**Background**
Integrators build small palletizing cells for packing halls where people work beside the machine. They need a six-axis collaborative robot arm with a camera and a suction tool, ready to stand on the cell's slotted table. A stopped cell stops the line, so a technician must be able to change a failed joint on site. We expect to sell 6,000 a year.

**Goals**
- Carry 5 kg, tool included, at 850 mm reach.
- Lift cartons of up to 3 kg from above, and boxes of up to 0.3 kg by a side face.
- Turn every joint at 180°/s, and a full turn each way.
- Return to a taught point within ±0.05 mm.
- Measure contact forces of up to 50 N at the tool.
- Hold the load when power fails. At full stretch the tool may sink 30 mm at most.
- Let one technician change a joint within two hours, with hand tools.

**Constraints**
- Mass: 28 kg at most with tool, table mounting and supply cable, so that two people can move it.
- The foot must also fit existing cells, with four M8 threads on a 132 mm circle and two 8 mm pins on the same circle. The slotted table takes M8 screws at 200 × 220 mm.
- Tool face to ISO 9409-1-50-4-M6, with an eight-pin M8 socket giving 24 V beside it.
- Supply from our control box: 48 V DC, 200 W on average. The cell has air at 6 bar.
- The arm's own power and signal lines must not be able to snag.
- IP54. The arm must suit ISO 10218-1 and ISO/TS 15066.
- Factory cost: about €8,000 with the tool.

**Design reasoning**

**What the load asks of each axis**

1. **Load cases.** For palletizing, the worst pose is the arm stretched level with the tool hanging down. The tool's axis then lies 425 + 392.2 + 99.7 = 917 mm from the shoulder axis.
   - Shoulder: the payload gives 5 × 9.81 × 0.917 = 45 N m. The links add about 60 N m by estimated masses, so it needs 105 N m.
   - Elbow: about 43 N m by the same sum.
   - Wrist 1, tool down: 5 × 9.81 × 0.0997 = 4.9 N m plus its own weight.
   - Base: its axis is vertical, so it only accelerates the arm.

2. **Two joint sizes, three of each.** A middle size for the elbow would save mass. It would also need its own casting dies, gear and drive at 6,000 a year, while one large joint serves three axes at 18,000. The cost aim decides for two sizes.

**Folding past itself**

3. **Arm beside arm.** A fork at the elbow would stop the forearm at the upper arm. Here the upper arm lies 138 mm beside the base axis and the forearm 7 mm, which leaves 131 − 43 − 37.5 = 50.5 mm between the tubes. The price is that the folded forearm meets the base column, so the elbow keeps only about 160° each way.

4. **Wide, thin tubes.** The upper tube is 86 × 80 mm. At 105 N m its stress is only 6.7 MPa (section modulus 15,700 mm³), so stiffness decides. A 60 mm tube with the same 3 mm wall would bend three times as much. Drawn 6061-T6 tube with turned ends welded on needs no long casting core, and the low stress tolerates softening at the welds. Teeth and radial holes are cut after welding, which keeps the axes parallel.

**Torque round a hole for the wires**

5. **Strain wave gears, 101 to 1.** A direct drive is out: the 85 mm motor gives 1.8 N m. Planetary gears bring backlash. The hollow strain wave unit includes its crossed roller output bearing.
   - Large: 1.8 × 101 × 0.7 = 127 N m, rated at 125, with 150 peak. The shoulder needs 105.
   - Wrist: the gear limits it to 14 N m rated, with 28 peak.
   - Speed: 30 rpm × 101 = 3,030 rpm. The large motor's back-EMF is then 33 V.

6. **Wires on the axis.** An aluminium tube shields them from the spinning shaft and carries the output encoder's ring. An acetal funnel lengthens the twisting stretch to 112 mm (wrist: 92 mm), because a full turn over a shorter length strains the wires more. Supply and bus run from drive to drive, so few wires pass each joint. At 200 W the supply is 4.2 A, on three AWG24 wires to a pole as far as the elbow's drive.

**Stopping without power**

7. **A pin and a slipping star.** A friction brake that carries the full torque needs a strong magnet to open it. Here a small spring lifts a pin between the four arms of a star on the motor shaft, and a solenoid holds the pin down. In the large joints the star slips between bronze washers at 1.6 to 1.8 N m. That holds at least 1.6 × 101 = 162 N m, half as much again as the shoulder's 105. Slipping from 1.2 N m it would hold only 121 N m, too little with people beside the arm. The gear then meets at most 1.8 × 101 / 0.7 = 260 N m. That is over its 204 N m for repeated peaks, but under the 369 N m that it bears in rare emergency stops. All three large joints have the same clutch, so a spare suits any of them. The price is free travel: up to 90° at the motor, or 0.9° at the joint.

**Connections a technician can open**

8. **Clamped teeth on the large joints.** A flange bolted from outside would stand out beyond the 116 mm housing. Face teeth carry the torque, and two half clamps with 30° flanks pull them together. Two M5 screws at 4 kN give about π × 4 / tan 38.5° = 16 kN along the axis, with friction of 0.15. One wide tooth sets the angle.

9. **Radial screws on the wrist.** Six M3 screws hold a spigot. At the brake's 35 N m each takes 35 / 0.0345 / 6 = 169 N. One is out of step, so the parts go together one way only.

10. **Foot and table.** The two hole patterns differ, so a 19 mm plate joins them. The base also bolts straight onto existing cells.

**Feeling and gripping**

11. **Force sensor in the flange.** Motor current includes gear friction, so it reads light contact poorly. Three gauged spokes of 7075-T6 carry the tool flange instead.

12. **Two vacuum circuits.** An idle side cup on a shared circuit would spoil the vacuum. One ejector serves the two lower cups and one the side cup. At 0.8 bar of vacuum the lower cups hold 2 × 707 mm² × 0.08 N/mm² = 113 N, against 29 N for a 3 kg carton. The side cup pulls about 20 N.

**How the pieces are made**

- Joint housings: die cast A380, with 3 mm walls and draft. Milling 36,000 housings a year from solid would work against the cost aim. The seats are bored from one end, so they share one axis.
- Elbow counterpart: gravity die cast A356 round a sand core, because its closed bend traps a solid one.
- Base: forged, then turned and milled.
- Flanges, shafts, clamps, bearing plates, cable tubes, brake pins and brake nuts: turned. Shafts are hardened and ground under the seals, and brake pins are hardened and ground too. Pin springs: coiled from wire.
- Lids, funnels and wear rings: injection moulded. Flat rings: compression moulded rubber.
- Brake stars, washers and cable supports: stamped. Gaskets: die cut.
- Sensor body and tool flange: turned and milled. Adapter plate: laser cut, then drilled.
- Tool blocks: milled or turned, then drilled.
- Bought: gears, motors, bearings, seals, encoder rings, solenoids, camera, vacuum unit, connectors and fittings.

**Assembly and service**

1. Bond the stator into the housing. From the output end add preload spring, rotor, bearing plate and gear.
2. From the lid end fit pin, clutch, shim and nut. Test the slip, then bond on the motor's encoder ring.
3. Fit the wave generator and the output flange with its tube. Slide the board over the tube, which centres it, then tighten the standoffs.
4. Join the arm from the base outward, feeding the wires through.
5. Pass the plugs through the loose cable supports and screw these down. Plug in, and close the lids.
6. Fit camera, coupling and suction tool.

To change a joint, open the lids, unplug the wires and undo its two connections. In the wrist, the contacts must first come out of some plug housings to pass the narrow tube.

**Check against the brief**

- 5 kg at 850 mm: met with the tool down. The tool's axis reaches 927 mm from the base axis, and the shoulder needs 105 of 125 N m.
- 5 kg with the tool held level: missed for long holds. With the load centred 190 mm beyond the face, wrist 1 needs 5 × 9.81 × 0.290 = 14.2 N m, plus the wrist's own weight, against 14 rated. The 28 N m peak covers short moves. A stronger gear would need a third joint size, so we ask the buyer whether such holds occur.
- Cartons of 3 kg: met, as tool and carton make 4.5 kg. The grip on real cartons, and on boxes by the side, is to be tested.
- 180°/s: met by motor speed, as both motors are rated above 3,030 rpm (large: 3,100, wrist: 3,800); to be tested under load.
- A full turn each way: missed. The joints and the inner wires allow it, but the table stops the 425 mm upper arm, whose axis lies only 162.5 mm above the foot. The elbow keeps about 160°, and the tool's outside lines lack the slack for the whole travel. A pedestal would not free the upper arm, as the elbow would strike it, so we ask the buyer which travel each joint needs.
- ±0.05 mm: to be tested. One step of the 20-bit output encoder is 5.5 µm at 917 mm.
- 50 N sensing: to be tested. Strains are small, an estimated 34 to 45 millionths, so the signal's noise and drift must be worked out.
- Holding when power fails: met for the arm by the sum, as the shoulder's brake holds 162 N m against 105, and wrist 1's 0.2 × 101 = 20 N m against 14.2 plus an estimated 2 at most for the wrist's own weight. The clutch's slip after wear is to be tested. The grip isn't shown: the vacuum unit must keep its vacuum without current.
- Sinking at power failure: missed. 0.9° at shoulder, elbow and wrist 1 gives up to 24 mm from standstill, before the structure's give and the pin's delay. The shoulder's fall then brings 105 × 0.0157 = 1.65 J, and the star slips by at least 1.65 / (260 − 105) = 0.011 rad, or 10 mm more. Together that is 34 mm against 30. From full speed it slips further. A capacitor on the 48 V line must feed the drives until they have stopped the arm and eased it onto its pins; its size and place are to be worked out, and the sinking to be tested.
- Joint change in two hours: to be tested.
- Mass: 20.6 + 3.1 + 1.5 = 25.2 kg by estimate, without the 6 m supply cable. Whether that fits in the 2.8 kg left isn't shown, so it must be weighed.
- Foot, table, tool face and 24 V socket: met, with M8 holes and 8 mm pin seats on 132 mm, M8 holes at 200 × 220 mm, four M6 threads on 50 mm and an eight-pin M8 socket.
- 48 V: met, as the large motor needs 37 V of the bridge's 45.6 V. The 200 W average is to be tested.
- Air at 6 bar: met, as the vacuum unit is made for it.
- Lines that can't snag: met for the arm's own wires, which run inside. The air hose and the camera's data cable run outside, and their slack suits the palletizing moves only.
- IP54 and both safety standards: to be tested. Before that, the foot needs a seal on the plate, and contact forces and the safety functions' performance level are to be worked out.
- €8,000: not costed; the parts must be priced before release. Two joint sizes, die casting and one drive layout per size serve it.

Two more weak spots remain. The wrist wires twist by 3,900°/m, close to the 3,950 they bear, so they need a life test. A wrist's motor encoder ring covers the brake nut's holes, so it is renewed with the clutch.

**Open points**

Not yet in the model that follows:
- Capacitor for a power failure: holds up release.
- Vacuum kept without current, and the foot's seal: these hold it up too.
- Level holds and joint travel: the buyer's answers are needed before the casting dies are ordered.

design.py (build123d, millimetres) builds the pieces and their assembly, and ends with product, the parts list, where each made piece names the folder of its shop programs. Its other words: bodies: what moves as one, the first standing still; joins: how the copies of a body hold; joints: a tree, each at 0 in the pose drawn; holds_by: the pair that keeps a setting, or hand, or load; stops: copies that meet at the end of a range; couples: gears, screws, belts and cables; followers: pushed along until they touch; springs: their two ends; cables: drawn only; order: each copy with the way it comes from, and how far; show: about six seconds of the product at work; stands: false if it is held, hung or bolted down; mounted: what a wall, door or bench holds; part_of: the larger machine; yearly: how many are made in a year; spec: the ratings, loads, sizes and flows of such a product; drives: what moves each axis; tools: tool points with their payload; unit: two parts of one bought reducer or screw; harnesses: wires and cables with their ends, holds and runs, cut to length. Part 1 of 3:

FILE: design.py
"""Six-axis collaborative arm, 5 kg payload and 850 mm reach, on its adapter plate, with a camera and suction tool."""

import math
from functools import cache
from types import SimpleNamespace as Sizes

from build123d import *


# ---- Axes
SHOULDER_HEIGHT = 162.5
UPPER_ARM = 425
FOREARM = 392.2
UPPER_ARM_OFFSET = 138  # beside axis 1, like the next two
FOREARM_OFFSET = 7
WRIST_OFFSET = 133.3
WRIST_LENGTH = 99.7  # axis 4 to axis 6
TOOL_FACE = 99.6  # from axis 5
POSE = {"base": 95, "shoulder": -88, "elbow": 133, "wrist 1": -135, "wrist 2": -90, "wrist 3": -85}  # from the controller's zero
TRAVEL = 360  # each way from the controller's zero
SPEED = 180
RATIO = 101  # flexspline of 200 teeth held, circular spline of 202 teeth driving

# ---- Fits and fasteners; screws in the joints and connections go in with thread locker
LEAD_IN = 0.4
SLIP = 0.02  # on the radius: pilots and bonded seats
PRESS, SEAL_BITE = 0.02, 0.12  # on the radius
CLOSE = 0.01  # on the radius: the pilots that centre the wave generator in its gear, fine-turned and gauged to H6/h5
STAMPED_PLAY, MOULDED_PLAY = 0.1, 0.35  # on the radius
PITCH = {2: 0.4, 3: 0.5, 4: 0.7, 5: 0.8, 6: 1, 8: 1.25}
TAP_DRILL = {3: 2.5, 4: 3.3, 5: 4.2, 6: 5, 8: 6.8}
CLEARANCE = {3: 3.4, 4: 4.5, 5: 5.5, 6: 6.6, 8: 8.5}
CAP_HEAD = {3: (5.5, 2.5), 4: (7, 3), 5: (8.5, 4), 6: (10, 5), 8: (13, 6)}  # ISO 4762: head, key

# ---- Joint modules. The origin is where barrel and branch cross; the lid is at +z, the output at -z, the branch at +x.
LARGE = Sizes(
    name="Large", rated=125, peak=150, radius=58, mouth=-62, crotch=3, rim=37, slant=21,
    lid_top=65, lid_dome=900, lid_crown=60, lid_corner=8, lid_draft=3, post_circle=49, posts=(45, 135, 225, 315), lid_screw=12,
    # hat-type strain wave gear, size 25
    gear_r=55, gear_face=-62, spline_r=42.5, spline_h=10, teeth_r=31.7, pilot_r=32, pilot_h=1.5, race_r=43.5, roller=3, race_z=-49.5, hat=3.3, seat=-28,
    screw=4, screws=12, gear_circle=51, gear_screw=35, output_circle=37.5, output_screw=20, first_screw=15, boss_top=-9,
    brim_r=43, brim_ring=(89, 1.5), spline_ring=(66, 1), cam_l=12,
    # output flange, cable tube, shaft, bearings and seals
    floor=-67, funnel_end=-77, tube_r=10.3, tube_seat=10, tube_bore=9, shaft_bore=11, shaft_end=14, journal=15, bearing_r=21, bearing_w=7, preload=2,
    end_seal=(17.5, 4), shaft_seal=(20, 5), plate_t=4, hub_r=24.5, flat=0.8, clip=(13.3, 1.5, 3.2, 4.7),
    # frameless motor 85 x 17
    stator_r=42.5, gap_r=31.5, stack=17, stack_top=-2, winding=4, stack_rim=2.2, rotor_seat=17.5, overhang=2, collar=19, web=3.5, lead_hole=(42, 7),
    # brake, encoders and board
    preload_spring=(18.3, 20.7, 0.75), brake_spring=(15, 19.4, 0.7), spring_ratings=((150, 3.9), (420, 4.7)), shim_r=21, nut_thread=26, nut_holes=(17.5, 3),
    washer_r=19.5, star_root=17.5, star_tip=33.5, star_arm=(5.6, 4), solenoid=(35, 180), catch_boss=(9.5, 4), catch_l=9.8, catch_seat=(12, -PRESS),
    encoder_bore=20.5, encoder_r=28, pole_pairs=64, board_z=27, board_r=53, notch=(39, 26),
    support_edge=41, branch_bush=43.5, keyhole=9, fused_plug=(-17, 45), fused_tail=63,
    power_plugs=((16, 38), (-16, 35)), bus_plugs=((5, 36), (-5, 36)), motor_plug=(8, -43.5), wire_top=54, tails=((65, 72), (57, 55)),
    supply_pins=3, phase_pins=2, motor_leads=("AWG18 PTFE flex", 7, 105),
)
WRIST = Sizes(
    name="Wrist", rated=14, peak=28, radius=38, mouth=-45.5, crotch=4, rim=24.5, slant=20,
    lid_top=56, lid_dome=200, lid_crown=0, lid_corner=11, lid_draft=4.5, post_circle=29, posts=(45, 180, 315), lid_screw=6,
    # hat-type strain wave gear, size 14
    gear_r=35, gear_face=-46.5, spline_r=25, spline_h=6, teeth_r=17.8, pilot_r=18, pilot_h=1, race_r=26.5, roller=1.8, race_z=-37.5, hat=2.4, seat=-23,
    screw=3, screws=8, gear_circle=32, gear_screw=25, output_circle=22, output_screw=16, first_screw=0, boss_top=-8,
    brim_r=25.5, brim_ring=(54, 1), spline_ring=(38, 0.6), cam_l=7.5,
    # output flange, cable tube, shaft, bearings and seals
    floor=-50.5, funnel_end=-60, tube_r=6.35, tube_seat=6, tube_bore=5, shaft_bore=7, shaft_end=9, journal=10, bearing_r=13.5, bearing_w=4, preload=1.5,
    end_seal=(12, 3), shaft_seal=(13, 4), plate_t=3, hub_r=16, flat=0.5, clip=(8.5, 1.2, 2.4, 3.9),
    # frameless motor 50 x 14
    stator_r=25, gap_r=17.5, stack=14, stack_top=-1, winding=4, stack_rim=1.6, rotor_seat=11.5, overhang=1, collar=12.5, web=3, lead_hole=(24, 5),
    # brake, encoders and board
    preload_spring=(11.9, 13.2, 0.45), brake_spring=(10, 12.8, 0.3), spring_ratings=((50, 3), (80, 4)), shim_r=14, nut_thread=17, nut_holes=(12.2, 2.5),
    washer_r=13, star_root=12, star_tip=20.5, star_arm=(3.2, 2), solenoid=(22, 215), catch_boss=(5.8, 11.6), catch_l=6.5, catch_seat=(7, 0),
    encoder_bore=7.5, encoder_r=15, pole_pairs=32, board_z=24, board_r=33.3, notch=(23, 18),
    support_edge=24.5, branch_bush=27, keyhole=6,
    power_plugs=((7, 26), (-4, 26)), bus_plugs=((5, 18.5), (-14, 22)), motor_plug=(4, -26), wire_top=45, tails=((45, 45), (40, 40)),
    supply_pins=1, phase_pins=1, motor_leads=("AWG24 silicone", 1.6, 80),
)
BLEND = 0.35  # the blend between barrel and branch widens toward the flanks by this share of the radius
WALL, RIB, DRAFT = 3, 2.5, 1.2  # of the die castings
POST_R, POST_THREAD, CHEEK_ANGLE, CHEEK_DEPTH = 3.1, 7, 28, 32
AIR_GAP, SLOTS, POLES = 0.6, 18, 16
WASHER_T, STAR_T, BRAKE_SPRING_H, BRAKE_SPRING_TURNS, SPRING_BITE = 1.21, 1.52, 2.5, 2, 0.2
STAR_ARMS, STAR_TIP_W = 4, 2.4
SHIM_T = 0.5  # over the brake's spring; chosen from 0.1 to 0.9 at the slip test
NUT_PITCH, NUT_RELIEF, NUT_UNDERCUT, NUT_RIM, NUT_HOLES = 0.75, 1.5, 0.5, 0.7, 4  # the brake's nut runs up to a shoulder, and its rim centres the motor's encoder ring
SOLENOID_R, SOLENOID_H, SOLENOID_NOSE, PLUNGER_R, PLUNGER_REACH = 5.5, 13, 5, 1.5, 8
CATCH_D, CATCH_PLAY, CATCH_STEM, CATCH_STROKE, CATCH_GAP = WRIST.catch_seat[0], 0.08, 2, 2.5, 0.5
CATCH_HOLLOW, CATCH_SPRING = (4, 5), Sizes(wire=0.25, outer=3.5, coils=10, free=13, fitted=5.7)  # 0.85 N released, 0.56 N engaged
POLE_W, TRACK_PITCH = 1.28, 3.6  # of the encoder rings' two tracks
ENCODER_T, READER_GAP = 1.4, 1.3  # from ring to board, which leaves 0.4 over the reader
ENCODER_DISC, ENCODER_HUB, SET_SCREW, SET_SCREW_ANGLE = 2.2, 5, (2, 4), 157  # the output's ring is set on a feeler gauge and comes off to change the board
GUIDE_WALL, GUIDE_L = 1, 3  # the plain bearing that steadies the cable tube's free end in the board
KEY, KEY_L, KEY_DEPTH = 2, 6, 1.2  # DIN 6885 A; bearing and seal pass over it
BUSH_R, BUSH_FLANGE, BUSH_THROAT = 3.5, 1.3, 1.6  # the wires' bushes snap into the cable support past a throat this far off their middle
BUSH_BORES, WIDE_BUSHES = {"Wide": 3.2, "Narrow": 2}, 5  # the bundles' sizes; the wires are thinner from the elbow's tube on
BASE_CLIP, TOOL_CLIP, CLIP_T = Sizes(bore=BUSH_BORES["Wide"], width=9, reach=12, screw=4), Sizes(bore=BUSH_BORES["Narrow"], width=6, reach=7, screw=3), 0.8
FUNNEL_WALL, FUNNEL_GRIP, FUNNEL_LEAD, FUNNEL_PRESS, FUNNEL_DRAFT = 1.1, 2.9, 1, 0.08, 0.6  # the funnel keeps the wires on the axis beyond the cable tube, and off its edge
BOARD_T, SUPPORT_T = 1.6, 1.52
LID_WALL, BEAD_OUT, BEAD_H, GASKET_T, GASKET_SHEET, LID_POCKET = 2, 1, 3, 1.35, 2, 3.3
NOTCH_DRAFT, NOTCH_BLEND = 2, 0.8  # of the screws' notches in a lid's edge

# ---- Brass standoffs of the boards and lids
SPACER_M = 3  # both threads, major diameter
SPACER_PITCH = 0.5  # thread pitch
SPACER_L = 8  # length of the hexagon, the height that it gives
SPACER_STUD = 6  # stud length
SPACER_AF = 5.5  # width across flats
SPACER_DEPTH = 6  # female thread depth

# ---- Clamped connections. Distances count from the plane in which the teeth meet.
RING_HALF, RING_T = 6.5, 1.2
RING_STRETCH = 0.3  # on the radius
FOREARM_RING_R = 50
OUTPUT_SEAM, BRANCH_SEAM = -69.5, 68.5
WEAR_LIP, WEAR_FLANGE = 0.8, 1.6
LIP_IN, NECK_IN, BORE_IN = 10.5, 13.5, 16.5  # under the outer radius
LIP_T, FLANK = 2.2, 30
TEETH, TOOTH_ANGLE, WIDE_TOOTH, TOOTH_TIP, TOOTH_ROOT = 16, 11, 15, 0.7, 0.9  # one wide tooth clocks the connection
CLAMP_HALF, CLAMP_GAP, CLAMP_SCREW_IN, CLAMP_SEAT, CLAMP_SCREW = 5.5, 1.2, 6.5, 6, 16
CLAMP_HOLE, CLAMP_HEAD_R, CLAMP_SLIT, CLAMP_THREAD, FOAM_T = 5.3, 4.4, 6.35, 12.3, 1.5

# ---- Screwed connections of the wrist. Distances count from the root of the collar.
COLLAR_ROOT, SPIGOT_R, SPIGOT_L, SPIGOT_NOSE, SPIGOT_BORE = -54, 34.5, 6.5, 2.5, 25.5  # the nose reaches past the collar into the full wall
COLLAR_R, WRIST_RING_W = 37, 7.4
RADIAL_ANGLES = (40, 90, 150, 210, 270, 330)  # one is out of step, so that a connection goes together one way only
RADIAL_AT, RADIAL_SCREW, RADIAL_HEAD, RADIAL_THREAD = 2.9, 8, 5.5, 6.5
WRIST_BRANCH_BORE, LARGE_BRANCH_BORE = SPIGOT_R - 2, LARGE.radius - BORE_IN - 0.6  # as cast
SHORT_BRANCH = WRIST_LENGTH + COLLAR_ROOT
LONG_BRANCH = WRIST_OFFSET - FOREARM_OFFSET + COLLAR_ROOT

# ---- Adapter plate and base
PLATE_X, PLATE_Y, PLATE_T, PLATE_CORNER, TABLE_BOLTS = 230, 260, 19.05, 2, (200, 220)
TABLE_SCREW, BASE_SCREW = 30, 40
BASE_R, BASE_BAND, BASE_CONE = 75.5, 17, 81
BASE_SEAM = SHOULDER_HEIGHT + OUTPUT_SEAM
BASE_CIRCLE, POCKET_FLOOR, POCKET_R, POCKET_ANGLE = 66, 24, 7, 116  # four M8 on a circle of 132
BASE_HOLLOW, BASE_THROAT = [(56, 0), (50, 68, 8, "round")], 76
DOWEL_D, DOWEL_L, DOWEL_DEPTH, DOWEL_PLAY, DOWEL_SLOT = 8, 16, 10, 0.03, 10  # one dowel stands in a hole, the other in a slot
INLET_Z, INLET_FACE, INLET_THREAD, INLET_DEPTH, INLET_SPOT = 30, 67, 20, 12, 32  # M20 x 1.5 for the supply connector
NICHE_CIRCLE, NICHE_W, NICHE_H, NICHE_ANGLES, NICHE_THREAD = 62, 14, 10, (20, 160), 9  # in the foot, for the wires' clip and the earth screw
EARTH_LUG_T = 0.8

# ---- Arm tubes and elbow
UPPER_TUBE = Sizes(ring=LARGE.radius, radius=43, bore=40)
FORE_TUBE = Sizes(ring=FOREARM_RING_R, radius=37.5, bore=35)
FLARE_BAND, FLARE_CONE, FLARE_END, FLARE_BLEND = 10, 22, 28, 8
TUBE_SPIGOT = 6
PLUG_L = 8
UPPER_TUBE_L = UPPER_ARM - 2 * (BRANCH_SEAM + FLARE_END)
FORE_TUBE_L = FOREARM - BRANCH_SEAM - FLARE_END - SHORT_BRANCH - WRIST_RING_W - PLUG_L
ELBOW_SEAM = UPPER_ARM_OFFSET - FOREARM_OFFSET + OUTPUT_SEAM
ELBOW_WALL, ELBOW_END_WALL = 4, 8  # the flat end wall under the forearm's lip takes the forearm's bending

# ---- Force sensor and tool flange, ISO 9409-1-50-4-M6
SENSOR_R, SENSOR_CONE, FLANGE_R, FLANGE_STEP = 37.5, (3.5, 2.5), 31.5, 6.5
TOOL_CIRCLE, RECESS_R, RECESS_DEPTH, TOOL_PIN, PIN_DEPTH, TOOL_THREAD = 25, 15.75, 6.2, 6, 7, 8.5
SOCKET_Z, SOCKET_FACE, SOCKET_FLAT, TOOL_PLUG_L = -67, 33.5, 12, 38
SENSOR_BORE, LEDGE_R, LEDGE_Z, SPOKE_TOP, SPOKE_UNDER, FLANGE_BACK, FLANGE_PLAY = 29.5, 23.5, -74, -79.3, -86.8, -87, 0.4
HUB_R, HUB_RIM, HUB_SEAT, HUB_CIRCLE, HUB_PILOT = 11, 14, -84.3, 7.3, 3
SPOKE_W, LEAF_AT, LEAF_T, LEAF_L, SPRING_SLOT = 5.4, 25.6, 1, 19.5, 3.6  # each spoke ends on a thin leaf, which yields along the spoke
LEDGE_GAP, LEDGE_GAP_ANGLE = 6.35, 32  # the board's ledge is cut away over the leaves
TOOL_BOARD_R, TOOL_BOARD_CIRCLE, O_RING_Z, O_RING_CORD = 29, 26, -90, 1.5
O_RING_BORE, SOCKET_DEPTH, TOOL_ARM_PLUG, TOOL_IO_PLUG = 61, 5, (-2, 18), (10, 0)
GAUGE, GAUGE_CIRCLE, GAUGE_ANGLES = (7, 5, 0.3), 18.5, (30, 150, 270)  # strain gauge foils under their cover coat, with grids along both edges of each spoke
GAUGE_WAY, GAUGE_WAY_CIRCLE, GAUGE_PLUG_CIRCLE = 3.6, 19, 24.5  # their leads come up through the board
HUB_ANGLES, HUB_SCREW = (60, 120, 180, 240, 300), 10
HUB_DOWEL, HUB_DOWEL_Z, HUB_SLOT = (4, 8), -88.5, (5, 4.04)  # the pilot centres the flange, and one dowel in a radial slot clocks it
HUB_THREAD, LEDGE_THREAD, O_RING_GROOVE = 6.5, 5.5, FLANGE_R + FLANGE_PLAY - 0.8 * O_RING_CORD

# ---- Camera and suction tool. The origin is the tool face; the tool hangs to -z.
TOOL_R, CAMERA_NECK, CAMERA_H, CAMERA_NOSE, CAMERA_W = 38, 9, 30, 58, 46
COUPLING_H, COUPLING_GRIP, AIR_Z, AIR_FACE, AIR_PORTS = 42, 8, 29, 37, (110, 180, 340)
MANIFOLD_W, MANIFOLD_Y, MANIFOLD_T, MANIFOLD_PORTS = 48, (-75, 48), 12, (32, -65)
MANIFOLD_SPARES_X = (-8, 8)
MANIFOLD_CIRCLE, TOOL_PILOT, TOOL_PILOT_H, SUPPLY_Y = 16, 6, 2, 32
COUPLING_SINK, MANIFOLD_SINK, MANIFOLD_THREAD, AIR_SPOT, AIR_WAY, PORT_THREAD = 11, 10, 11.5, 13, 3, 5.5
EJECTOR, EJECTOR_BOLTS = (44, 78, 56), ((9, -26), (-9, 26))
LAMPS_Z, VALVE_X, VALVE_Z, EXHAUST_Z = (-8, -24, -40), 6.5, -18, (-38, -44, -50)
VALVE_SCREWS, VALVE_GRIP, PORT_RING = [(-9, 0), (9, 0)], 4, (4, 1)
BAR, STEM_Z, CUP_Y, GALLERY_Z, SIDE_WAY_Z, SPARE_PORTS_Y = (30, 116, 28), -14, 44, -19, -11.3, (12, 44)
VACUUM_INLETS = [(-SUPPLY_Y, GALLERY_Z), (SUPPLY_Y, SIDE_WAY_Z - 0.5)]  # y and floor
G18, G18_PITCH, G18_DRILL, G18_DEPTH, G18_STUD = 9.73, 0.907, 8.8, 7.5, 6  # G1/8 pipe thread
CUP_R, SIDE_CUP_R, STEM_L, HOSE_D = 16, 10, 32, 4  # the camera's data cable is as thick as the hose
DATA_ANGLE, DATA_Z, DATA_BOOT = 150, -18, (7, 10)
FITTING_L, ELBOW_AXIS, ELBOW_REACH, FITTING_COLLAR = 14.5, 12, 16.5, 2.2
TIE_W, TIE_T, TIE_TAIL = 3.6, 1.2, 38

UP, DOWN = (Align.CENTER, Align.CENTER, Align.MIN), (Align.CENTER, Align.CENTER, Align.MAX)
OVER = Rot(180, 0, 0)


def slope(degrees):
    return math.tan(math.radians(degrees))


def polar(radius, degrees, z=0):
    return (radius * math.cos(math.radians(degrees)), radius * math.sin(math.radians(degrees)), z)


def circle_of(radius, count, z, start=0):
    return [polar(radius, start + 360 * k / count, z) for k in range(count)]


def up(z):
    return Pos(0, 0, z)


def along_branch(x):
    """A place on the x axis whose z points along it."""
    return Plane((x, 0, 0), x_dir=(0, 0, 1), z_dir=(1, 0, 0)).location


def radial(radius, degrees, z):
    """A place whose z points away from the z axis."""
    return Rot(0, 0, degrees) * up(z) * along_branch(radius)


# ---- The chain: where each housing (J) and each output flange (OUT) lies
PLATE_AT = up(TABLE_SCREW - PLATE_T)  # the screws reach down into the slotted table
BASE_AT = PLATE_AT * up(PLATE_T)
OUT1 = BASE_AT * up(SHOULDER_HEIGHT)
J1 = OUT1 * Rot(0, 0, POSE["base"] - 90)
OUT2 = J1 * along_branch(UPPER_ARM_OFFSET)
J2 = OUT2 * Rot(0, 0, POSE["shoulder"] + 90)
J3 = J2 * Pos(UPPER_ARM, 0, 0) * Rot(0, 0, 180)
OUT3 = J3 * Rot(0, 0, POSE["elbow"] - 180)
ELBOW_AT = OUT3 * up(FOREARM_OFFSET - UPPER_ARM_OFFSET)
J4 = ELBOW_AT * Pos(FOREARM, 0, 0) * Rot(0, 180, 0)
OUT4 = J4 * Rot(0, 0, -90 - POSE["wrist 1"])
J5 = OUT4 * along_branch(WRIST_OFFSET - FOREARM_OFFSET).inverse()
OUT5 = J5 * Rot(0, 0, -POSE["wrist 2"])
J6 = OUT5 * along_branch(WRIST_LENGTH).inverse()
OUT6 = J6 * Rot(0, 0, -POSE["wrist 3"])
LARGE_AT, LARGE_OUT, WRIST_AT, WRIST_OUT = (J1, J2, J3), (OUT1, OUT2, OUT3), (J4, J5, J6), (OUT4, OUT5, OUT6)
TURNING_SEAMS = [out * up(OUTPUT_SEAM) for out in LARGE_OUT]
UPPER_SEAMS = [at * along_branch(BRANCH_SEAM) for at in (J2, J3)]
FORE_SEAM = ELBOW_AT * along_branch(BRANCH_SEAM)
SPIGOTS = [J4 * along_branch(SHORT_BRANCH), *(out * up(COLLAR_ROOT) for out in WRIST_OUT)]
INLET_AT = BASE_AT * radial(INLET_FACE, 90, INLET_Z)
NICHES = [Rot(0, 0, angle) * Pos(NICHE_CIRCLE, 0, NICHE_H) * OVER for angle in NICHE_ANGLES]
BASE_CLIP_AT, EARTH_AT = (BASE_AT * niche for niche in NICHES)
TOOL_BOARD_SCREWS = circle_of(TOOL_BOARD_CIRCLE, 3, LEDGE_Z + BOARD_T, 180)
TOOL_CLIP_AT = OUT6 * Pos(TOOL_BOARD_SCREWS[0]) * Rot(0, 0, 180)
GAUGES_AT = [OUT6 * Rot(0, 0, angle) * Pos(GAUGE_CIRCLE, 0, SPOKE_TOP) for angle in GAUGE_ANGLES]
SOCKET_AT = OUT6 * radial(SOCKET_FACE, 0, SOCKET_Z)
TOOL_AT = OUT6 * up(-TOOL_FACE)
COUPLING_AT = TOOL_AT * up(-CAMERA_H - COUPLING_H)
EJECTOR_AT = COUPLING_AT * up(-MANIFOLD_T)
BAR_AT = EJECTOR_AT * up(-EJECTOR[2])
VALVES = [Pos(x, 0, 0) * radial(EJECTOR[1] / 2, 90, VALVE_Z) for x in (-VALVE_X, VALVE_X)]
EJECTOR_PORTS = [Pos(0, y, 0) * face for face in (up(0), up(-EJECTOR[2]) * OVER) for y in (SUPPLY_Y, -SUPPLY_Y)]
SPARE_PORTS = [Pos(0, y, 0) * radial(BAR[0] / 2, 0, z) for y, z in zip(SPARE_PORTS_Y, (GALLERY_Z, SIDE_WAY_Z))]
GALLERY_MOUTH = radial(BAR[1] / 2, 270, GALLERY_Z)
MANIFOLD_SPARES = [Pos(x, 0, 0) * radial(MANIFOLD_Y[1], 90, -MANIFOLD_T / 2) for x in MANIFOLD_SPARES_X]
DATA_OUTLET = radial(TOOL_R, DATA_ANGLE, DATA_Z) * Rot(0, 45, 0)
STEM_AT = BAR_AT * radial(BAR[1] / 2, 90, STEM_Z)
CUPS_AT = [BAR_AT * Pos(0, y, -BAR[2]) * OVER for y in (CUP_Y, -CUP_Y)]
AIR_INLET = COUPLING_AT * radial(AIR_FACE, AIR_PORTS[0], AIR_Z)
FITTINGS = [*(COUPLING_AT * radial(AIR_FACE, a, AIR_Z) for a in AIR_PORTS[1:]),
            *(COUPLING_AT * Pos(0, y, 0) * radial(MANIFOLD_W / 2, a, -MANIFOLD_T / 2) for y, a in zip(MANIFOLD_PORTS, (180, 0)))]
FOREARM_TIES = [ELBOW_AT * along_branch(x) * Rot(0, 0, turn) for x, turn in ((120, 150), (312, 130))]
WRIST_TIE = SPIGOTS[3] * up(WRIST_RING_W / 2) * Rot(0, 0, 130)


def stack_up(j):
    """The heights inside a joint that follow from its sizes."""
    j.plate_top = j.seat + j.plate_t
    j.front_bearing = j.plate_top - j.bearing_w
    j.hub_end = j.front_bearing - 1 - j.shaft_seal[1]
    j.shaft_start = j.gear_face + 0.5
    j.boss_end = j.gear_face + j.end_seal[1] + 0.5
    j.clip_z = j.boss_end + 0.5
    j.groove_z = j.clip_z - 0.1
    j.cam_hub = (j.clip_z + j.clip[1], j.clip_z + j.clip[1] + j.cam_l)
    j.stack_z = j.stack_top - j.stack
    j.rear_bearing = j.stack_top + j.winding + 1.5
    j.web_top = j.rear_bearing + j.web
    j.lip_z = j.rear_bearing + j.bearing_w + j.preload  # the spring under this lip holds the shaft against the wave generator's thrust
    j.hub_top = j.lip_z + j.preload
    j.brake_z = j.hub_top + 0.5
    j.star_z = j.brake_z + WASHER_T
    j.spring_z = j.star_z + STAR_T + WASHER_T
    j.washers_z = (j.brake_z, j.star_z + STAR_T)
    j.nut_z = j.spring_z + 0.3
    j.shim_z = j.spring_z + BRAKE_SPRING_H
    j.nut_flange = j.shim_z + SHIM_T
    j.encoder_z = j.board_z - READER_GAP - ENCODER_T
    j.reader_circle = j.pole_pairs * POLE_W / math.pi - TRACK_PITCH / 2
    j.shaft_top = j.encoder_z - 0.1
    j.board_top = j.board_z + BOARD_T
    j.tube_top = j.board_top + READER_GAP + ENCODER_HUB
    j.support_z = j.board_top + SPACER_L
    j.lid_foot = j.support_z + SUPPORT_T + SPACER_L
    j.lid_seat = j.lid_foot + j.lid_screw - min(5, j.lid_screw - 2)
    j.gear_thread = j.race_z + j.gear_screw - j.plate_top + 1.2
    j.guide_z = j.board_z + (BOARD_T - GUIDE_L) / 2
    j.tube_step = j.guide_z - 1
    j.output_ring_at = up(j.board_top + READER_GAP) * Rot(0, 0, SET_SCREW_ANGLE)
    j.set_screw_at = radial(j.tube_seat - SLIP + SET_SCREW[1], 0, (ENCODER_DISC + ENCODER_HUB) / 2)
    j.catch_at = Pos(polar(*j.solenoid, j.star_z - CATCH_GAP))
    j.catch_depth = j.catch_l + 0.2
    j.catch_spring_at = j.catch_at * up(CATCH_HOLLOW[1] - j.catch_l - CATCH_SPRING.fitted)
    j.solenoid_at = Rot(0, 0, j.solenoid[1]) * Pos(j.solenoid[0], 0, j.board_top)


stack_up(LARGE)
stack_up(WRIST)
BUSHES_AT = [at * Pos(x, 0, j.support_z) for j, frames in ((LARGE, LARGE_AT), (WRIST, WRIST_AT)) for at in frames for x in (j.branch_bush, 0)]


# ---- Shared features

def outline(points, plane=Plane.XZ):
    """A closed outline. A corner (a, b, size) is chamfered, and (a, b, size, "round") is rounded."""
    with BuildSketch(plane) as shape:
        Polygon(*[p[:2] for p in points], align=None)
        for p in points:
            if len(p) > 2:
                corner = shape.vertices().sort_by_distance((*p[:2], 0))[0]
                (fillet if "round" in p else chamfer)(corner, p[2])
    return shape.sketch


def turned(points):
    """A body of revolution about z from its (radius, height) outline."""
    with BuildPart() as body:
        revolve(outline(points), Axis.Z)
    return body.part


def ring(inner, outer, low, high, edge=None):
    return [(r, z, edge) if edge else (r, z) for r, z in ((inner, low), (outer, low), (outer, high), (inner, high))]


@cache
def tapped_hole(size, depth):
    """The room of a blind thread, from z = 0 down, with its drilled run-out."""
    with BuildPart() as hole:
        Cylinder(size / 2, depth, align=DOWN)
        Cylinder(TAP_DRILL[size] / 2, depth + 2 * PITCH[size], align=DOWN)
    return hole.part


def reamed_hole(size, play, depth):
    """The room of a blind pin hole, from z = 0 up, with the drilled hole behind it."""
    return turned([(0, 0), ((size + play) / 2, 0), ((size + play) / 2, depth), (size / 2 - 0.1, depth), (size / 2 - 0.1, depth + 0.5), (0, depth + 0.5)])


def lip(radius, seam, way):
    """The outline of a clamp lip, from its bore over the teeth to the neck. The piece lies on the side `way` of the seam."""
    foot = LIP_T + (NECK_IN - LIP_IN) * slope(FLANK)
    return [(radius - r, seam + way * s) for r, s in ((BORE_IN, -TOOTH_TIP), (LIP_IN, -TOOTH_TIP), (LIP_IN, LIP_T), (NECK_IN, foot))]


def gap_angles():
    starts = [WIDE_TOOTH + 2 * TOOTH_ANGLE * k for k in range(TEETH - 1)]
    return [(-WIDE_TOOTH, 0), *((a, a + TOOTH_ANGLE) for a in starts)]


def gap_corners(radius, first, last, z, past=1.5):
    """A tooth gap at the height z over the seam: two corners on its first flank, then two on its last."""
    near, far, lean = radius - BORE_IN - past, radius - LIP_IN + past, z * slope(FLANK)
    return [Vector(r, side * lean, z).rotate(Axis.Z, a) for r, side, a in ((near, -1, first), (far, -1, first), (far, 1, last), (near, 1, last))]


@cache
def tooth_gaps(radius):
    """The gaps of a face coupling that looks to +z. It mates with its like, turned over about x."""
    with BuildPart() as gaps:
        for first, last in gap_angles():
            loft([Face(Wire.make_polygon(gap_corners(radius, first, last, z))) for z in (-TOOTH_ROOT, TOOTH_ROOT)], ruled=True)
    return gaps.part


def rim_plane(j, lift=0):
    return Plane(up(j.rim + lift) * Rot(0, -j.slant, 0))


def post_places(j, z):
    return [polar(j.post_circle, a, z) for a in j.posts]


def radial_places(radius):
    """The screws of a wrist connection, round a collar whose root is on z = 0."""
    return [radial(radius, angle, RADIAL_AT) for angle in RADIAL_ANGLES]


def lead_in(diameter):
    """The countersink at the mouth of a hole that runs from z = 0 up."""
    return turned([(0, 0), (diameter / 2 + LEAD_IN, 0), (diameter / 2, LEAD_IN), (0, LEAD_IN)])


def face_groove(bore, cord):
    """The room of an O-ring in a face that looks to +z."""
    return turned(ring(bore / 2, bore / 2 + 1.4 * cord, -0.8 * cord, 0))


@cache
def countersinks():
    with BuildPart() as holes:
        with Locations(*radial_places(COLLAR_R)):
            add(turned([(0, 1), (3.75, 1), (CLEARANCE[3] / 2, -1.05), (CLEARANCE[3] / 2, -3), (0, -3)]))
    return holes.part


# ---- Joint housings

def tee(j, low, reach):
    """The outside of a housing: barrel and branch of one diameter, blended, and cut off at the lid's slanted rim."""
    r, w45 = j.radius, math.sqrt(0.5)
    side = j.crotch + BLEND * r
    edge = side + (1 - BLEND) * 2 * r
    faces = []
    for y in (r, -r):
        for way in (1, -1):  # the blends, in exact circular arcs
            rows = [[(w, v, way * (w + f)), (w, v, way * w), (w + f, v, way * w)] for w, v, f in ((r, 0, j.crotch), (r, y, j.crotch), (0, y, side))]
            faces.append(Face.make_bezier_surface(rows, [[a * b for b in (1, w45, 1)] for a in (1, w45, 1)]))
        arcs = [Edge.make_three_point_arc((0, y, way * side), (side * (1 - w45), y, way * side * (1 - w45)), (side, y, 0)) for way in (1, -1)]
        faces.append(Face(Wire([Edge.make_line((0, y, -side), (0, y, side)), *arcs])))
    opening, stub = (Solid.extrude(Face(Wire.make_polygon([(x, -2 * r, z) for x, z in corners])), (0, 4 * r, 0)) for corners in (
        [(0, -side), (2 * r, -edge), (2 * r, edge), (0, side)], [(side, 0), (edge, -2 * r), (edge + 3 * r, 0), (edge, 2 * r)]))
    for face in Solid.make_cylinder(r, 2 * r - low, Plane((0, 0, low), (-1, 0, 0), (0, 0, 1))).faces():
        faces += (face - opening).faces()
    for face in Solid.make_cylinder(r, reach, Plane((0, 0, 0), (0, 0, -1), (1, 0, 0))).faces().sort_by(Axis.X)[1:]:
        faces += (face & stub).faces()
    with BuildPart() as skin:
        add(Solid(Shell(faces)).fix())
        split(bisect_by=rim_plane(j), keep=Keep.BOTTOM)
    return skin.part


def barrel_room(j):
    """The drafted inside of the barrel, from the lid's end down to the gear's seat."""
    top, floor = j.radius + 10, j.plate_top + WALL
    wide = j.radius - WALL + 0.4
    return [(0, top), (wide, top), (wide - (top - floor) * slope(DRAFT - 0.3), floor, 1, "round"), (0, floor)]


def lid_room(j):
    """What is hollow from the lid's end: all but the motor's sleeve, its web, the screw bosses, ribs and board posts."""
    floor, sleeve, lean = j.plate_top + WALL, j.stator_r + WALL, slope(DRAFT)
    boss, post_h = j.screw / 2 + 1.8, j.board_z - floor
    with BuildPart() as room:
        revolve(outline(barrel_room(j)), Axis.Z)
        revolve(outline([(0, floor), (sleeve + (j.web_top - floor) * lean, floor), (sleeve, j.web_top, 2, "round"), (j.hub_r + 0.3, j.web_top, 1, "round"),
                         (j.hub_r, j.hub_top, 0.8, "round"), (0, j.hub_top)]), Axis.Z, mode=Mode.SUBTRACT)
        for k in range(j.screws):
            angle = j.first_screw + 360 * k // j.screws
            spoke = Plane(up(floor) * Rot(0, 0, angle))
            with BuildSketch(spoke):  # boss of a gear screw
                with Locations((j.gear_circle, 0)):
                    Rectangle(2 * (j.gear_circle - j.stator_r), 2 * boss)
            extrude(amount=j.boss_top - floor, taper=DRAFT, mode=Mode.SUBTRACT)
            if angle in j.posts:
                with BuildSketch(spoke):  # post of the board, tied to the wall
                    with Locations((j.post_circle + 6, 0)):
                        SlotCenterToCenter(12, 2 * (POST_R + post_h * slope(0.6)))
                extrude(amount=post_h, taper=0.6, mode=Mode.SUBTRACT)
            if 40 < angle < 320:
                with BuildSketch(spoke):  # rib from the sleeve to the wall
                    with Locations((j.gear_circle, 0)):
                        Rectangle(2 * (j.gear_circle - j.stator_r), 2 * POST_R + 0.4 if angle in j.posts else RIB + 1)
                extrude(amount=j.web_top - floor - (0 if angle in j.posts else 2.5), taper=DRAFT, mode=Mode.SUBTRACT)
        (circle, angle), (catch_r, catch_rib) = j.solenoid, j.catch_boss
        with BuildSketch(Plane(up(j.web_top - 2) * Rot(0, 0, angle) * Pos(circle, 0))):  # boss of the brake's catch, tied to the hub
            Circle(catch_r)
            Rectangle(circle - j.washer_r - 1, catch_rib, align=(Align.MAX, Align.CENTER))
        extrude(amount=j.catch_at.position.Z - j.web_top + 2, taper=DRAFT, mode=Mode.SUBTRACT)
    return room.part


def post_heads(j):
    """On the low side the board's posts stand above the rim."""
    with BuildPart() as heads:
        with Locations(*[p for p in post_places(j, j.board_z) if p[0] < 0]):
            Cone(POST_R + 0.05, POST_R - 0.1, 12, align=DOWN)
    return heads.part


def branch_room(j, bore, start, end):
    """What is hollow from the branch's end, `bore` in radius at x = start; the wires pass through it into the barrel."""
    deep = 0.5 * j.radius if j is LARGE else 8
    with BuildPart() as room:
        with Locations(along_branch(0)):
            add(turned([(0, deep), (bore - (start - deep) * slope(0.8), deep), (bore + (end - start) * slope(0.8), end), (0, end)]))
        revolve(outline(barrel_room(j)), Axis.Z, mode=Mode.SUBTRACT)
        with Locations(up(j.boss_top + 1)):
            Cylinder(j.radius - 0.3, j.radius, align=DOWN, mode=Mode.SUBTRACT)
    return room.part


def cheek_pockets():
    """Pockets that core out the large housing round its clamp lip."""
    inner, outer = LARGE.radius - LIP_IN + 1.2, LARGE.radius - WALL
    with BuildPart() as pocket:
        with BuildSketch(Plane.XY.offset(BRANCH_SEAM - RING_HALF)) as mouth:
            Circle(outer)
            Circle(inner, mode=Mode.SUBTRACT)
            Polygon((0, 0), polar(2 * outer, -CHEEK_ANGLE / 2)[:2], polar(2 * outer, CHEEK_ANGLE / 2)[:2], align=None, mode=Mode.INTERSECT)
            fillet(mouth.vertices(), 1.8)
        extrude(amount=-CHEEK_DEPTH, taper=1.8)
    with BuildPart() as pockets:
        with Locations(*[along_branch(0) * Rot(0, 0, side + k * (CHEEK_ANGLE + 3)) for side in (90, 270) for k in range(-2, 3)]):
            add(pocket.part)
        Cylinder(LARGE.radius, 3 * LARGE.radius, mode=Mode.SUBTRACT)
    return pockets.part


def gear_bore(j):
    """The seats of gear, bearing plate, stator and rear bearing, bored from the output's end in one chucking."""
    windings, lip_r = j.stator_r - j.stack_rim + 1, j.bearing_r - 0.4 * (j.bearing_r - j.journal) - 0.6
    return [(j.gear_r + LEAD_IN, j.mouth), (j.gear_r, j.mouth + LEAD_IN), (j.gear_r, j.plate_top),
            (j.stator_r + SLIP, j.plate_top, LEAD_IN), (j.stator_r + SLIP, j.stack_top), (windings, j.stack_top), (windings, j.rear_bearing),
            (j.bearing_r + CLOSE, j.rear_bearing, LEAD_IN), (j.bearing_r + CLOSE, j.lip_z), (lip_r, j.lip_z), (lip_r, j.hub_top + 1), (0, j.hub_top + 1), (0, j.mouth)]


def lip_nose(radius, seam):
    """A clamp lip that stands on the end face of a casting."""
    return [*lip(radius, seam, -1), (radius - NECK_IN, seam - RING_HALF), (radius - BORE_IN, seam - RING_HALF)]


def housing_body(j, reach, bore):
    with BuildPart() as housing:
        add(tee(j, j.mouth, reach))
        add(post_heads(j))
        add(lid_room(j), mode=Mode.SUBTRACT)
        add(branch_room(j, bore, reach, reach + 1), mode=Mode.SUBTRACT)
        revolve(outline(gear_bore(j)), Axis.Z, mode=Mode.SUBTRACT)
        with Locations(*circle_of(j.gear_circle, j.screws, j.plate_top, j.first_screw)):
            add(tapped_hole(j.screw, j.gear_thread), rotation=(180, 0, 0), mode=Mode.SUBTRACT)
        with Locations(j.catch_at * OVER):
            add(reamed_hole(*j.catch_seat, j.catch_depth), mode=Mode.SUBTRACT)
        with Locations(*post_places(j, j.board_z)):
            add(tapped_hole(3, POST_THREAD), mode=Mode.SUBTRACT)
        with Locations((j.lead_hole[0], 0, j.stack_top + 2)):  # way out for the motor's leads
            Cylinder(j.lead_hole[1], j.web_top - j.stack_top, align=UP, mode=Mode.SUBTRACT)
    return housing.part


@cache
def make_large_housing():
    with BuildPart() as housing:
        add(housing_body(LARGE, BRANCH_SEAM - RING_HALF, LARGE_BRANCH_BORE))
        add(cheek_pockets(), mode=Mode.SUBTRACT)
        with Locations(along_branch(0)):
            add(turned(lip_nose(LARGE.radius, BRANCH_SEAM)))
        with Locations(along_branch(BRANCH_SEAM)):
            add(tooth_gaps(LARGE.radius), mode=Mode.SUBTRACT)
    return housing.part


def collar(start):
    """The thin end of a wrist connection, which takes a spigot and lies under the flat ring."""
    return [(SPIGOT_R, start), (COLLAR_R, start), (COLLAR_R, start + SPIGOT_L), (SPIGOT_R, start + SPIGOT_L, LEAD_IN)]


def wrist_housing(reach):
    with BuildPart() as housing:
        add(housing_body(WRIST, reach, WRIST_BRANCH_BORE))
        with Locations(along_branch(reach)):
            add(turned(collar(0)))
            Cylinder(SPIGOT_R, SPIGOT_NOSE, align=DOWN, mode=Mode.SUBTRACT)
            add(countersinks(), mode=Mode.SUBTRACT)
    return housing.part


@cache
def make_wrist_housing():
    return wrist_housing(SHORT_BRANCH)


def make_long_wrist_housing():
    return wrist_housing(LONG_BRANCH)


# ---- Lids

def lid_body(j, wall=0):
    """The lid's outside, or with a wall the room under it, running on below the rim."""
    lean, high = slope(j.lid_draft), j.lid_top + 5
    with BuildPart() as body:
        with Locations((j.radius * slope(j.slant) * lean, 0, 0)):
            Cone(j.radius - wall + j.rim * lean, j.radius - wall - (high - j.rim) * lean, high, align=UP)
        with Locations((j.lid_crown, 0, j.lid_top - j.lid_dome)):
            Sphere(j.lid_dome - wall, rotation=(90, 0, 0), mode=Mode.INTERSECT)
        fillet(body.faces().filter_by(GeomType.SPHERE).edges(), j.lid_corner - wall)
    return body.part


def lid_outside(j):
    with BuildPart() as lid:
        Cone(j.radius + BEAD_OUT + j.rim * slope(1), j.radius + BEAD_OUT - 2 * j.rim * slope(1), 3 * j.rim, align=UP)  # bead along the rim
        split(bisect_by=rim_plane(j, GASKET_T + BEAD_H), keep=Keep.BOTTOM)
        add(lid_body(j))
        split(bisect_by=rim_plane(j, GASKET_T), keep=Keep.TOP)
    return lid.part


def notch_floor(j, angle):
    """A screw's pocket opens to the lid's side from its seat up or, where the rim is higher, from the bead up."""
    return max(j.lid_seat, j.rim + GASKET_T + (polar(j.radius, angle)[0] + 4) * slope(j.slant) + BEAD_H)


def lid_hollow(j):
    """The room under a lid, less its screw bosses; each boss has a socket that finds its standoff."""
    with BuildPart() as room:
        add(lid_body(j, LID_WALL))
        for angle in j.posts:
            with BuildSketch(Plane(up(notch_floor(j, angle) - LID_WALL) * Rot(0, 0, angle))):
                with Locations((j.post_circle + 6, 0)):
                    Rectangle(12, 2 * LID_POCKET + 4)
            extrude(amount=20, taper=-1, mode=Mode.SUBTRACT)
        with Locations(*post_places(j, j.lid_foot)):
            add(turned([(0, 0), (3.3, 0), (3.6, -1), (4.6, -1), (5.2, 24), (0, 24)]), mode=Mode.SUBTRACT)
    return room.part


def lid_pockets(j):
    lean, high = slope(NOTCH_DRAFT), j.lid_top + 2 - j.lid_seat
    with BuildPart() as pockets:
        for angle in j.posts:
            place, low = Rot(0, 0, angle) * Pos(j.post_circle, 0, j.lid_seat), notch_floor(j, angle) - j.lid_seat
            with Locations(place):
                add(turned([(0, j.lid_foot - j.lid_seat), (1.65, j.lid_foot - j.lid_seat), (1.75, 0), (LID_POCKET, 0), (LID_POCKET + high * lean, high), (0, high)]))
            notch = [(side * (LID_POCKET + z * lean), z) for side, z in ((1, low), (1, high), (-1, high), (-1, low))]
            extrude(outline(notch, Plane(place * Plane.YZ.location)), j.radius - j.post_circle + BEAD_OUT)
    return pockets.part


def lid(j):
    with BuildPart() as cover:
        add(lid_outside(j))
        with Locations(*post_places(j, j.lid_foot - 2)):
            Cylinder(5.4, j.lid_seat - j.lid_foot + 2.5, align=UP)  # the bosses reach below the rim on its high side
        add(lid_hollow(j), mode=Mode.SUBTRACT)
        pockets, skin = lid_pockets(j), lid_body(j).shell()
        add(pockets, mode=Mode.SUBTRACT)
        walls = Compound(pockets.faces())
        fillet([edge for edge in cover.edges() if max(skin.distance_to(edge @ 0.5), walls.distance_to(edge @ 0.5)) < 0.001], NOTCH_BLEND)
    return cover.part


def gasket_radii(j):
    """Half axes of the gasket's outer and inner edge."""
    return [(r / math.cos(math.radians(j.slant)), r) for r in (j.radius + 0.5, j.radius - 2.6)]


def gasket(j):
    outer, inner = gasket_radii(j)
    with BuildPart() as seal:
        with BuildSketch():
            Ellipse(*outer)
            Ellipse(*inner, mode=Mode.SUBTRACT)
        extrude(amount=GASKET_SHEET)  # closed-cell foam, self-adhesive toward the lid, squeezed by a third
    return seal.part


# ---- Turned pieces of a joint

def flange_inside(j):
    """The gear's side of an output flange: pilot, seal boss and the cable tube's seat."""
    pilot, boss = j.pilot_r - CLOSE, j.end_seal[0] + 2
    top = j.gear_face + j.pilot_h - 0.1
    return [(pilot, j.gear_face), (pilot, top, 0.3), (boss, top), (boss, j.boss_end, LEAD_IN), (j.end_seal[0], j.boss_end, LEAD_IN),
            (j.end_seal[0], j.gear_face), (j.tube_seat, j.gear_face), (j.tube_seat, j.floor, LEAD_IN)]


def large_flange_section():
    j = LARGE
    return [(j.radius - BORE_IN, j.floor), *lip(j.radius, OUTPUT_SEAM, 1), (j.radius - NECK_IN, j.gear_face, LEAD_IN), *flange_inside(j)]


def wrist_flange_section():
    j, spigot, end = WRIST, SPIGOT_R - SLIP, COLLAR_ROOT - SPIGOT_NOSE
    return [(SPIGOT_BORE, j.floor), (SPIGOT_BORE, end, LEAD_IN), (spigot, end, LEAD_IN), (spigot, COLLAR_ROOT + SPIGOT_L),
            (spigot - 1.5, COLLAR_ROOT + SPIGOT_L), (spigot - 1.5, j.gear_face), *flange_inside(j)]


def output_holes(j, z):
    return circle_of(j.output_circle, j.screws, z, 180 / j.screws)


@cache
def make_large_output_flange():
    with BuildPart() as flange:
        revolve(outline(large_flange_section()), Axis.Z)
        with Locations(up(OUTPUT_SEAM) * OVER):
            add(tooth_gaps(LARGE.radius), mode=Mode.SUBTRACT)
        with Locations(*output_holes(LARGE, LARGE.floor)):
            Hole(CLEARANCE[LARGE.screw] / 2)
    return flange.part


@cache
def make_wrist_output_flange():
    with BuildPart() as flange:
        revolve(outline(wrist_flange_section()), Axis.Z)
        with Locations(*output_holes(WRIST, WRIST.floor)):
            Hole(CLEARANCE[WRIST.screw] / 2)
        with Locations(*[up(COLLAR_ROOT) * place for place in radial_places(SPIGOT_R)]):
            add(tapped_hole(3, RADIAL_THREAD), mode=Mode.SUBTRACT)
    return flange.part


def cable_tube_section(j):
    seat, top = j.tube_seat + PRESS, j.tube_seat - SLIP
    return [(j.tube_bore, j.floor, 0.3), (seat, j.floor, 0.3), (seat, j.gear_face), (j.tube_r, j.gear_face), (j.tube_r, j.tube_step),
            (top, j.tube_step), (top, j.tube_top, 0.3), (j.tube_bore, j.tube_top, 0.3)]


def funnel_section(j):
    """Its straight seat is pressed into the cable tube's output end up to the shoulder. Its mouth is rounded where the wires bend off."""
    bore, seat, grip, lean = j.tube_bore - FUNNEL_WALL, j.tube_bore + FUNNEL_PRESS, j.floor + FUNNEL_GRIP, (j.floor - j.funnel_end) * slope(FUNNEL_DRAFT)
    nose, top = j.tube_bore + FUNNEL_WALL + LEAD_IN, grip + FUNNEL_LEAD
    return [(bore, j.floor), (bore + lean, j.funnel_end, 2, "round"), (nose - lean, j.funnel_end), (nose, j.floor), (seat, j.floor), (seat, grip),
            (j.tube_bore - 0.2, top), (bore + lean, top, 0.5, "round")]


def shaft_section(j, stock=0):
    end, journal, seat, step = j.shaft_end - CLOSE + stock, j.journal + 0.005 + stock, j.rotor_seat - SLIP + stock, j.journal + 1
    rotor_z, thread = j.stack_z - j.overhang, j.nut_thread / 2
    relief = thread - NUT_UNDERCUT
    return [(j.shaft_bore, j.shaft_start), (end, j.shaft_start, LEAD_IN), (end, j.groove_z), (j.clip[0], j.groove_z), (j.clip[0], j.cam_hub[0]), (end, j.cam_hub[0]),
            (end, j.cam_hub[1]), (journal, j.cam_hub[1], LEAD_IN), (journal, j.plate_top),
            (step, j.plate_top), (step, rotor_z - 2), (j.collar, rotor_z - 2), (j.collar, rotor_z), (seat, rotor_z), (seat, j.stack_top + j.overhang, 0.3),
            (step, j.stack_top + j.overhang), (step, j.rear_bearing), (journal, j.rear_bearing), (journal, j.brake_z, 0.3), (end, j.brake_z),
            (end, j.nut_z), (relief, j.nut_z), (relief, j.nut_z + NUT_RELIEF), (thread, j.nut_z + NUT_RELIEF), (thread, j.shaft_top, LEAD_IN), (j.shaft_bore, j.shaft_top)]


def rotor_shaft(j):
    with BuildPart() as shaft:
        revolve(outline(shaft_section(j)), Axis.Z)
        with Locations((j.shaft_end - j.flat, 0, j.brake_z)):  # flat that drives the brake's washers
            Box(5, 2 * j.shaft_end, j.nut_z - j.brake_z, align=(Align.MIN, Align.CENTER, Align.MIN), mode=Mode.SUBTRACT)
        with BuildSketch(Plane(key_place(j))):  # keyway for the wave generator
            SlotOverall(KEY_L, KEY - PRESS)
        extrude(amount=KEY, mode=Mode.SUBTRACT)
    return shaft.part


def key_place(j):
    return radial(j.shaft_end - KEY_DEPTH, 0, sum(j.cam_hub) / 2)


def brake_nut_section(j, bore):
    """Its sleeve guides the brake's spring and stops on the shaft's shoulder, so that the shim sets the spring and leaves the encoder's gap alone."""
    sleeve, flange, seat, rim = j.brake_spring[0] - 0.2, j.nut_flange, j.encoder_r + SLIP, j.encoder_r + NUT_RIM
    return [(bore, j.nut_z), (sleeve, j.nut_z), (sleeve, flange), (rim, flange, 0.3), (rim, j.encoder_z + NUT_RIM), (seat, j.encoder_z + NUT_RIM),
            (seat, j.encoder_z), (bore, j.encoder_z)]


def nut_holes(j):
    """A pin socket turns the nut by these, from the lid's end."""
    return circle_of(j.nut_holes[0], NUT_HOLES, j.encoder_z)


def brake_nut(j):
    with BuildPart() as nut:
        revolve(outline(brake_nut_section(j, j.nut_thread / 2)), Axis.Z)
        with Locations(*nut_holes(j)):
            Hole(j.nut_holes[1] / 2)
    return nut.part


def catch_section(j, stock=0):
    """The brake's pin, pushed down so that only its stem stands beside the star. Its spring lifts its body between the star's arms."""
    body, stem, (hollow, deep) = (CATCH_D - CATCH_PLAY) / 2 + stock, CATCH_STEM / 2, CATCH_HOLLOW
    top = j.board_top - PLUNGER_REACH - j.catch_at.position.Z
    return [(0, deep - j.catch_l), (hollow / 2, deep - j.catch_l), (hollow / 2, -j.catch_l), (body, -j.catch_l, 0.2), (body, 0, 0.2), (stem, 0), (stem, top, 0.2), (0, top)]


def bearing_plate_section(j):
    """It shares the gear's bore, and the gear's screws clamp it between brim and housing. Its rim is too short to jam on the way in."""
    rim, edge, seat, lip_r = j.gear_r - CLOSE, j.plate_t / 4, j.bearing_r + CLOSE, j.bearing_r - 1.2
    return [(j.shaft_seal[0], j.hub_end, LEAD_IN), (j.hub_r, j.hub_end, LEAD_IN), (j.hub_r, j.seat), (rim, j.seat, edge), (rim, j.plate_top, edge),
            (seat, j.plate_top, LEAD_IN), (seat, j.front_bearing), (lip_r, j.front_bearing), (lip_r, j.front_bearing - 1), (j.shaft_seal[0], j.front_bearing - 1)]

def bearing_plate(j):
    with BuildPart() as plate:
        revolve(outline(bearing_plate_section(j)), Axis.Z)
        with Locations(*circle_of(j.gear_circle, j.screws, j.plate_top, j.first_screw)):
            Hole(CLEARANCE[j.screw] / 2)
    return plate.part


def wear_ring_section(j):
    """It floats in the housing's mouth, shut in by the next link, whose flat ring slides on it."""
    inner, land = (j.gear_r - 1.8, j.radius - RING_T) if j is LARGE else (j.gear_r - 1.4, COLLAR_R)
    seat, rim, face, step = j.gear_r - MOULDED_PLAY, j.radius - 0.1, j.mouth - WEAR_FLANGE, j.mouth - WEAR_LIP
    return [(inner + 0.1, face), (land, face), (land, step), (rim, step), (rim, j.mouth), (seat, j.mouth), (seat, j.mouth + 2.4, 0.3), (inner, j.mouth + 2.4)]


# ---- Stamped pieces and boards of a joint

def star_shape(j):
    """A narrow ring with tapered arms: light, and springy enough to take its own blow on the catch."""
    root_w, blend = j.star_arm
    half = [(j.star_root - 1, root_w / 2), (j.star_tip, STAR_TIP_W / 2, 0.8, "round")]
    arm = outline([*((x, -y, *rest) for x, y, *rest in half), *reversed(half)], Plane.XY)
    with BuildSketch() as shape:
        Circle(j.star_root)
        with PolarLocations(0, STAR_ARMS, 180 / STAR_ARMS):
            add(arm)
        fillet([v for v in shape.edges().filter_by(GeomType.LINE).vertices() if Vector(v).length < j.star_root + 0.1], blend)
    return shape.sketch


def brake_star(j):
    with BuildPart() as star:
        extrude(star_shape(j), STAR_T)
        Hole(j.shaft_end + STAMPED_PLAY)
    return star.part


def d_ring(j, radius, thickness, play):
    """A disc whose hole follows the rotor shaft's flat."""
    with BuildPart() as disc:
        Cylinder(radius, thickness, align=UP)
        with BuildSketch():
            Circle(j.shaft_end + play)
            with Locations((j.shaft_end - j.flat + play, 0)):
                Rectangle(5, 2 * radius, align=(Align.MIN, Align.CENTER), mode=Mode.SUBTRACT)
        extrude(amount=thickness, mode=Mode.SUBTRACT)
    return disc.part


def support_outline(j):
    """The plate over the board, cut back where the plugs and the solenoid stand."""
    corner = polar(j.post_circle, 45)[0] + 4
    if j is LARGE:
        half = [(j.support_edge, 20, 3), (corner, corner, 4), (corner - 9, corner, 3), (corner - 14, 25, 4), (14 - corner, 25, 4), (9 - corner, corner, 3), (-corner, corner, 4),
                (-corner, 18, 3), (SOLENOID_R + 2 - j.solenoid[0], 7, 3)]
    else:
        half = [(j.support_edge, corner, 4), (corner - 8, corner, 3), (12, 13, 3), (-7, 12, 3), (-12.5, 4.2, 2), (-j.post_circle - 4, 4.2, 4)]
    half = [(j.branch_bush + BUSH_THROAT, 6.5, 1.5), (j.support_edge, 7.5, 1.5), *half]  # lug for the branch's bush
    return [(x, y, r, "round") for x, y, r in half] + [(x, -y, r, "round") for x, y, r in reversed(half)]


def keyhole_middle(j):
    """The wide end of the keyhole, which the plugs pass and from which the bush is pushed onto the axis."""
    return BUSH_THROAT + math.sqrt(j.keyhole ** 2 - BUSH_R ** 2 + BUSH_THROAT ** 2)


def support_holes(j):
    """Round holes (x, y, d) for standoffs, bushes and plugs."""
    return [(x, y, 3.2) for x, y, _ in post_places(j, 0)] + [(x, 0, 2 * BUSH_R) for x in (0, j.branch_bush)] + [(keyhole_middle(j), 0, 2 * j.keyhole)]


def cable_support(j):
    with BuildPart() as plate:
        extrude(outline(support_outline(j), Plane.XY), SUPPORT_T)
        for x, y, d in support_holes(j):
            with Locations((x, y)):
                Hole(d / 2)
    return plate.part


def drive_board(j):
    with BuildPart() as board:
        with BuildSketch():
            Circle(j.board_r)
            Circle(j.tube_seat + GUIDE_WALL + 0.05, mode=Mode.SUBTRACT)
            with Locations((j.notch[0], 0)):  # the wires come up through this notch
                RectangleRounded(30, j.notch[1], 3, align=(Align.MIN, Align.CENTER), mode=Mode.SUBTRACT)
            with Locations(*post_places(j, 0)):
                Circle(1.6, mode=Mode.SUBTRACT)
            with Locations(polar(*j.solenoid)):
                Circle(3.1, mode=Mode.SUBTRACT)
        extrude(amount=BOARD_T)
    return board.part


@cache
def make_large_lid():
    return lid(LARGE)


@cache
def make_wrist_lid():
    return lid(WRIST)


@cache
def make_large_lid_gasket():
    return gasket(LARGE)


@cache
def make_wrist_lid_gasket():
    return gasket(WRIST)


@cache
def make_large_cable_tube():
    return turned(cable_tube_section(LARGE))


@cache
def make_wrist_cable_tube():
    return turned(cable_tube_section(WRIST))


@cache
def make_large_rotor_shaft():
    return rotor_shaft(LARGE)


@cache
def make_wrist_rotor_shaft():
    return rotor_shaft(WRIST)


@cache
def make_large_bearing_plate():
    return bearing_plate(LARGE)


@cache
def make_wrist_bearing_plate():
    return bearing_plate(WRIST)


@cache
def make_large_brake_nut():
    return brake_nut(LARGE)


@cache
def make_wrist_brake_nut():
    return brake_nut(WRIST)


@cache
def make_brake_catch():
    return turned(catch_section(WRIST))


@cache
def make_long_brake_catch():
    return turned(catch_section(LARGE))


@cache
def make_large_wire_funnel():
    return turned(funnel_section(LARGE))


@cache
def make_wrist_wire_funnel():
    return turned(funnel_section(WRIST))


@cache
def make_catch_spring():
    return turned(ring(CATCH_SPRING.outer / 2 - CATCH_SPRING.wire, CATCH_SPRING.outer / 2, 0, CATCH_SPRING.fitted))


@cache
def make_large_wear_ring():
    return turned(wear_ring_section(LARGE))


@cache
def make_wrist_wear_ring():
    return turned(wear_ring_section(WRIST))


@cache
def make_large_brake_star():
    return brake_star(LARGE)


@cache
def make_wrist_brake_star():
    return brake_star(WRIST)


@cache
def make_large_friction_washer():
    return d_ring(LARGE, LARGE.washer_r, WASHER_T, STAMPED_PLAY)


@cache
def make_wrist_friction_washer():
    return d_ring(WRIST, WRIST.washer_r, WASHER_T, STAMPED_PLAY)


@cache
def make_large_cable_support():
    return cable_support(LARGE)


@cache
def make_wrist_cable_support():
    return cable_support(WRIST)


@cache
def make_large_drive_board():
    return drive_board(LARGE)


@cache
def make_wrist_drive_board():
    return drive_board(WRIST)


# ---- Clamps and rings

def clamp_section(radius):
    """The clamp's groove bears on the flanks of both lips."""
    inner, root = radius - NECK_IN + 0.5, radius - LIP_IN + 0.4
    mouth, floor = (LIP_T + (radius - LIP_IN - r) * slope(FLANK) for r in (inner, root))
    return [(inner, -CLAMP_HALF), (radius - RING_T, -CLAMP_HALF, LEAD_IN), (radius - RING_T, CLAMP_HALF, LEAD_IN), (inner, CLAMP_HALF),
            (inner, mouth), (root, floor), (root, -floor), (inner, -mouth)]


def clamp_half(radius):
    """Each half has a counterbored screw at one end and a thread at the other. The screws take 4 N m, which gives 4 kN."""
    y = radius - CLAMP_SCREW_IN
    with BuildPart() as half:
        revolve(outline(clamp_section(radius)), Axis.Z)
        split(bisect_by=Plane.YZ.offset(CLAMP_GAP / 2))
        with Locations(Pos(0, y, 0) * along_branch(CLAMP_SEAT)):
            Cylinder(CLAMP_HOLE / 2, 2 * CLAMP_SEAT, mode=Mode.SUBTRACT)
            Cylinder(CLAMP_HEAD_R, radius, align=UP, mode=Mode.SUBTRACT)
            Box(CLAMP_SLIT, CLAMP_SCREW_IN, radius, align=(Align.CENTER, Align.MAX, Align.MIN), mode=Mode.SUBTRACT)  # takes off the counterbore's feather edge
        with Locations(Pos(0, -y, 0) * along_branch(0)):
            add(tapped_hole(5, CLAMP_THREAD), rotation=(180, 0, 0), mode=Mode.SUBTRACT)
    return half.part


@cache
def make_large_clamp():
    return clamp_half(LARGE.radius)


@cache
def make_forearm_clamp():
    return clamp_half(FOREARM_RING_R)


def flat_ring_section(radius):
    return ring(radius - RING_T - RING_STRETCH, radius, 0.1 - RING_HALF, RING_HALF - 0.1)


def wrist_ring_section():
    return ring(COLLAR_R - RING_STRETCH, WRIST.radius, 0, WRIST_RING_W)
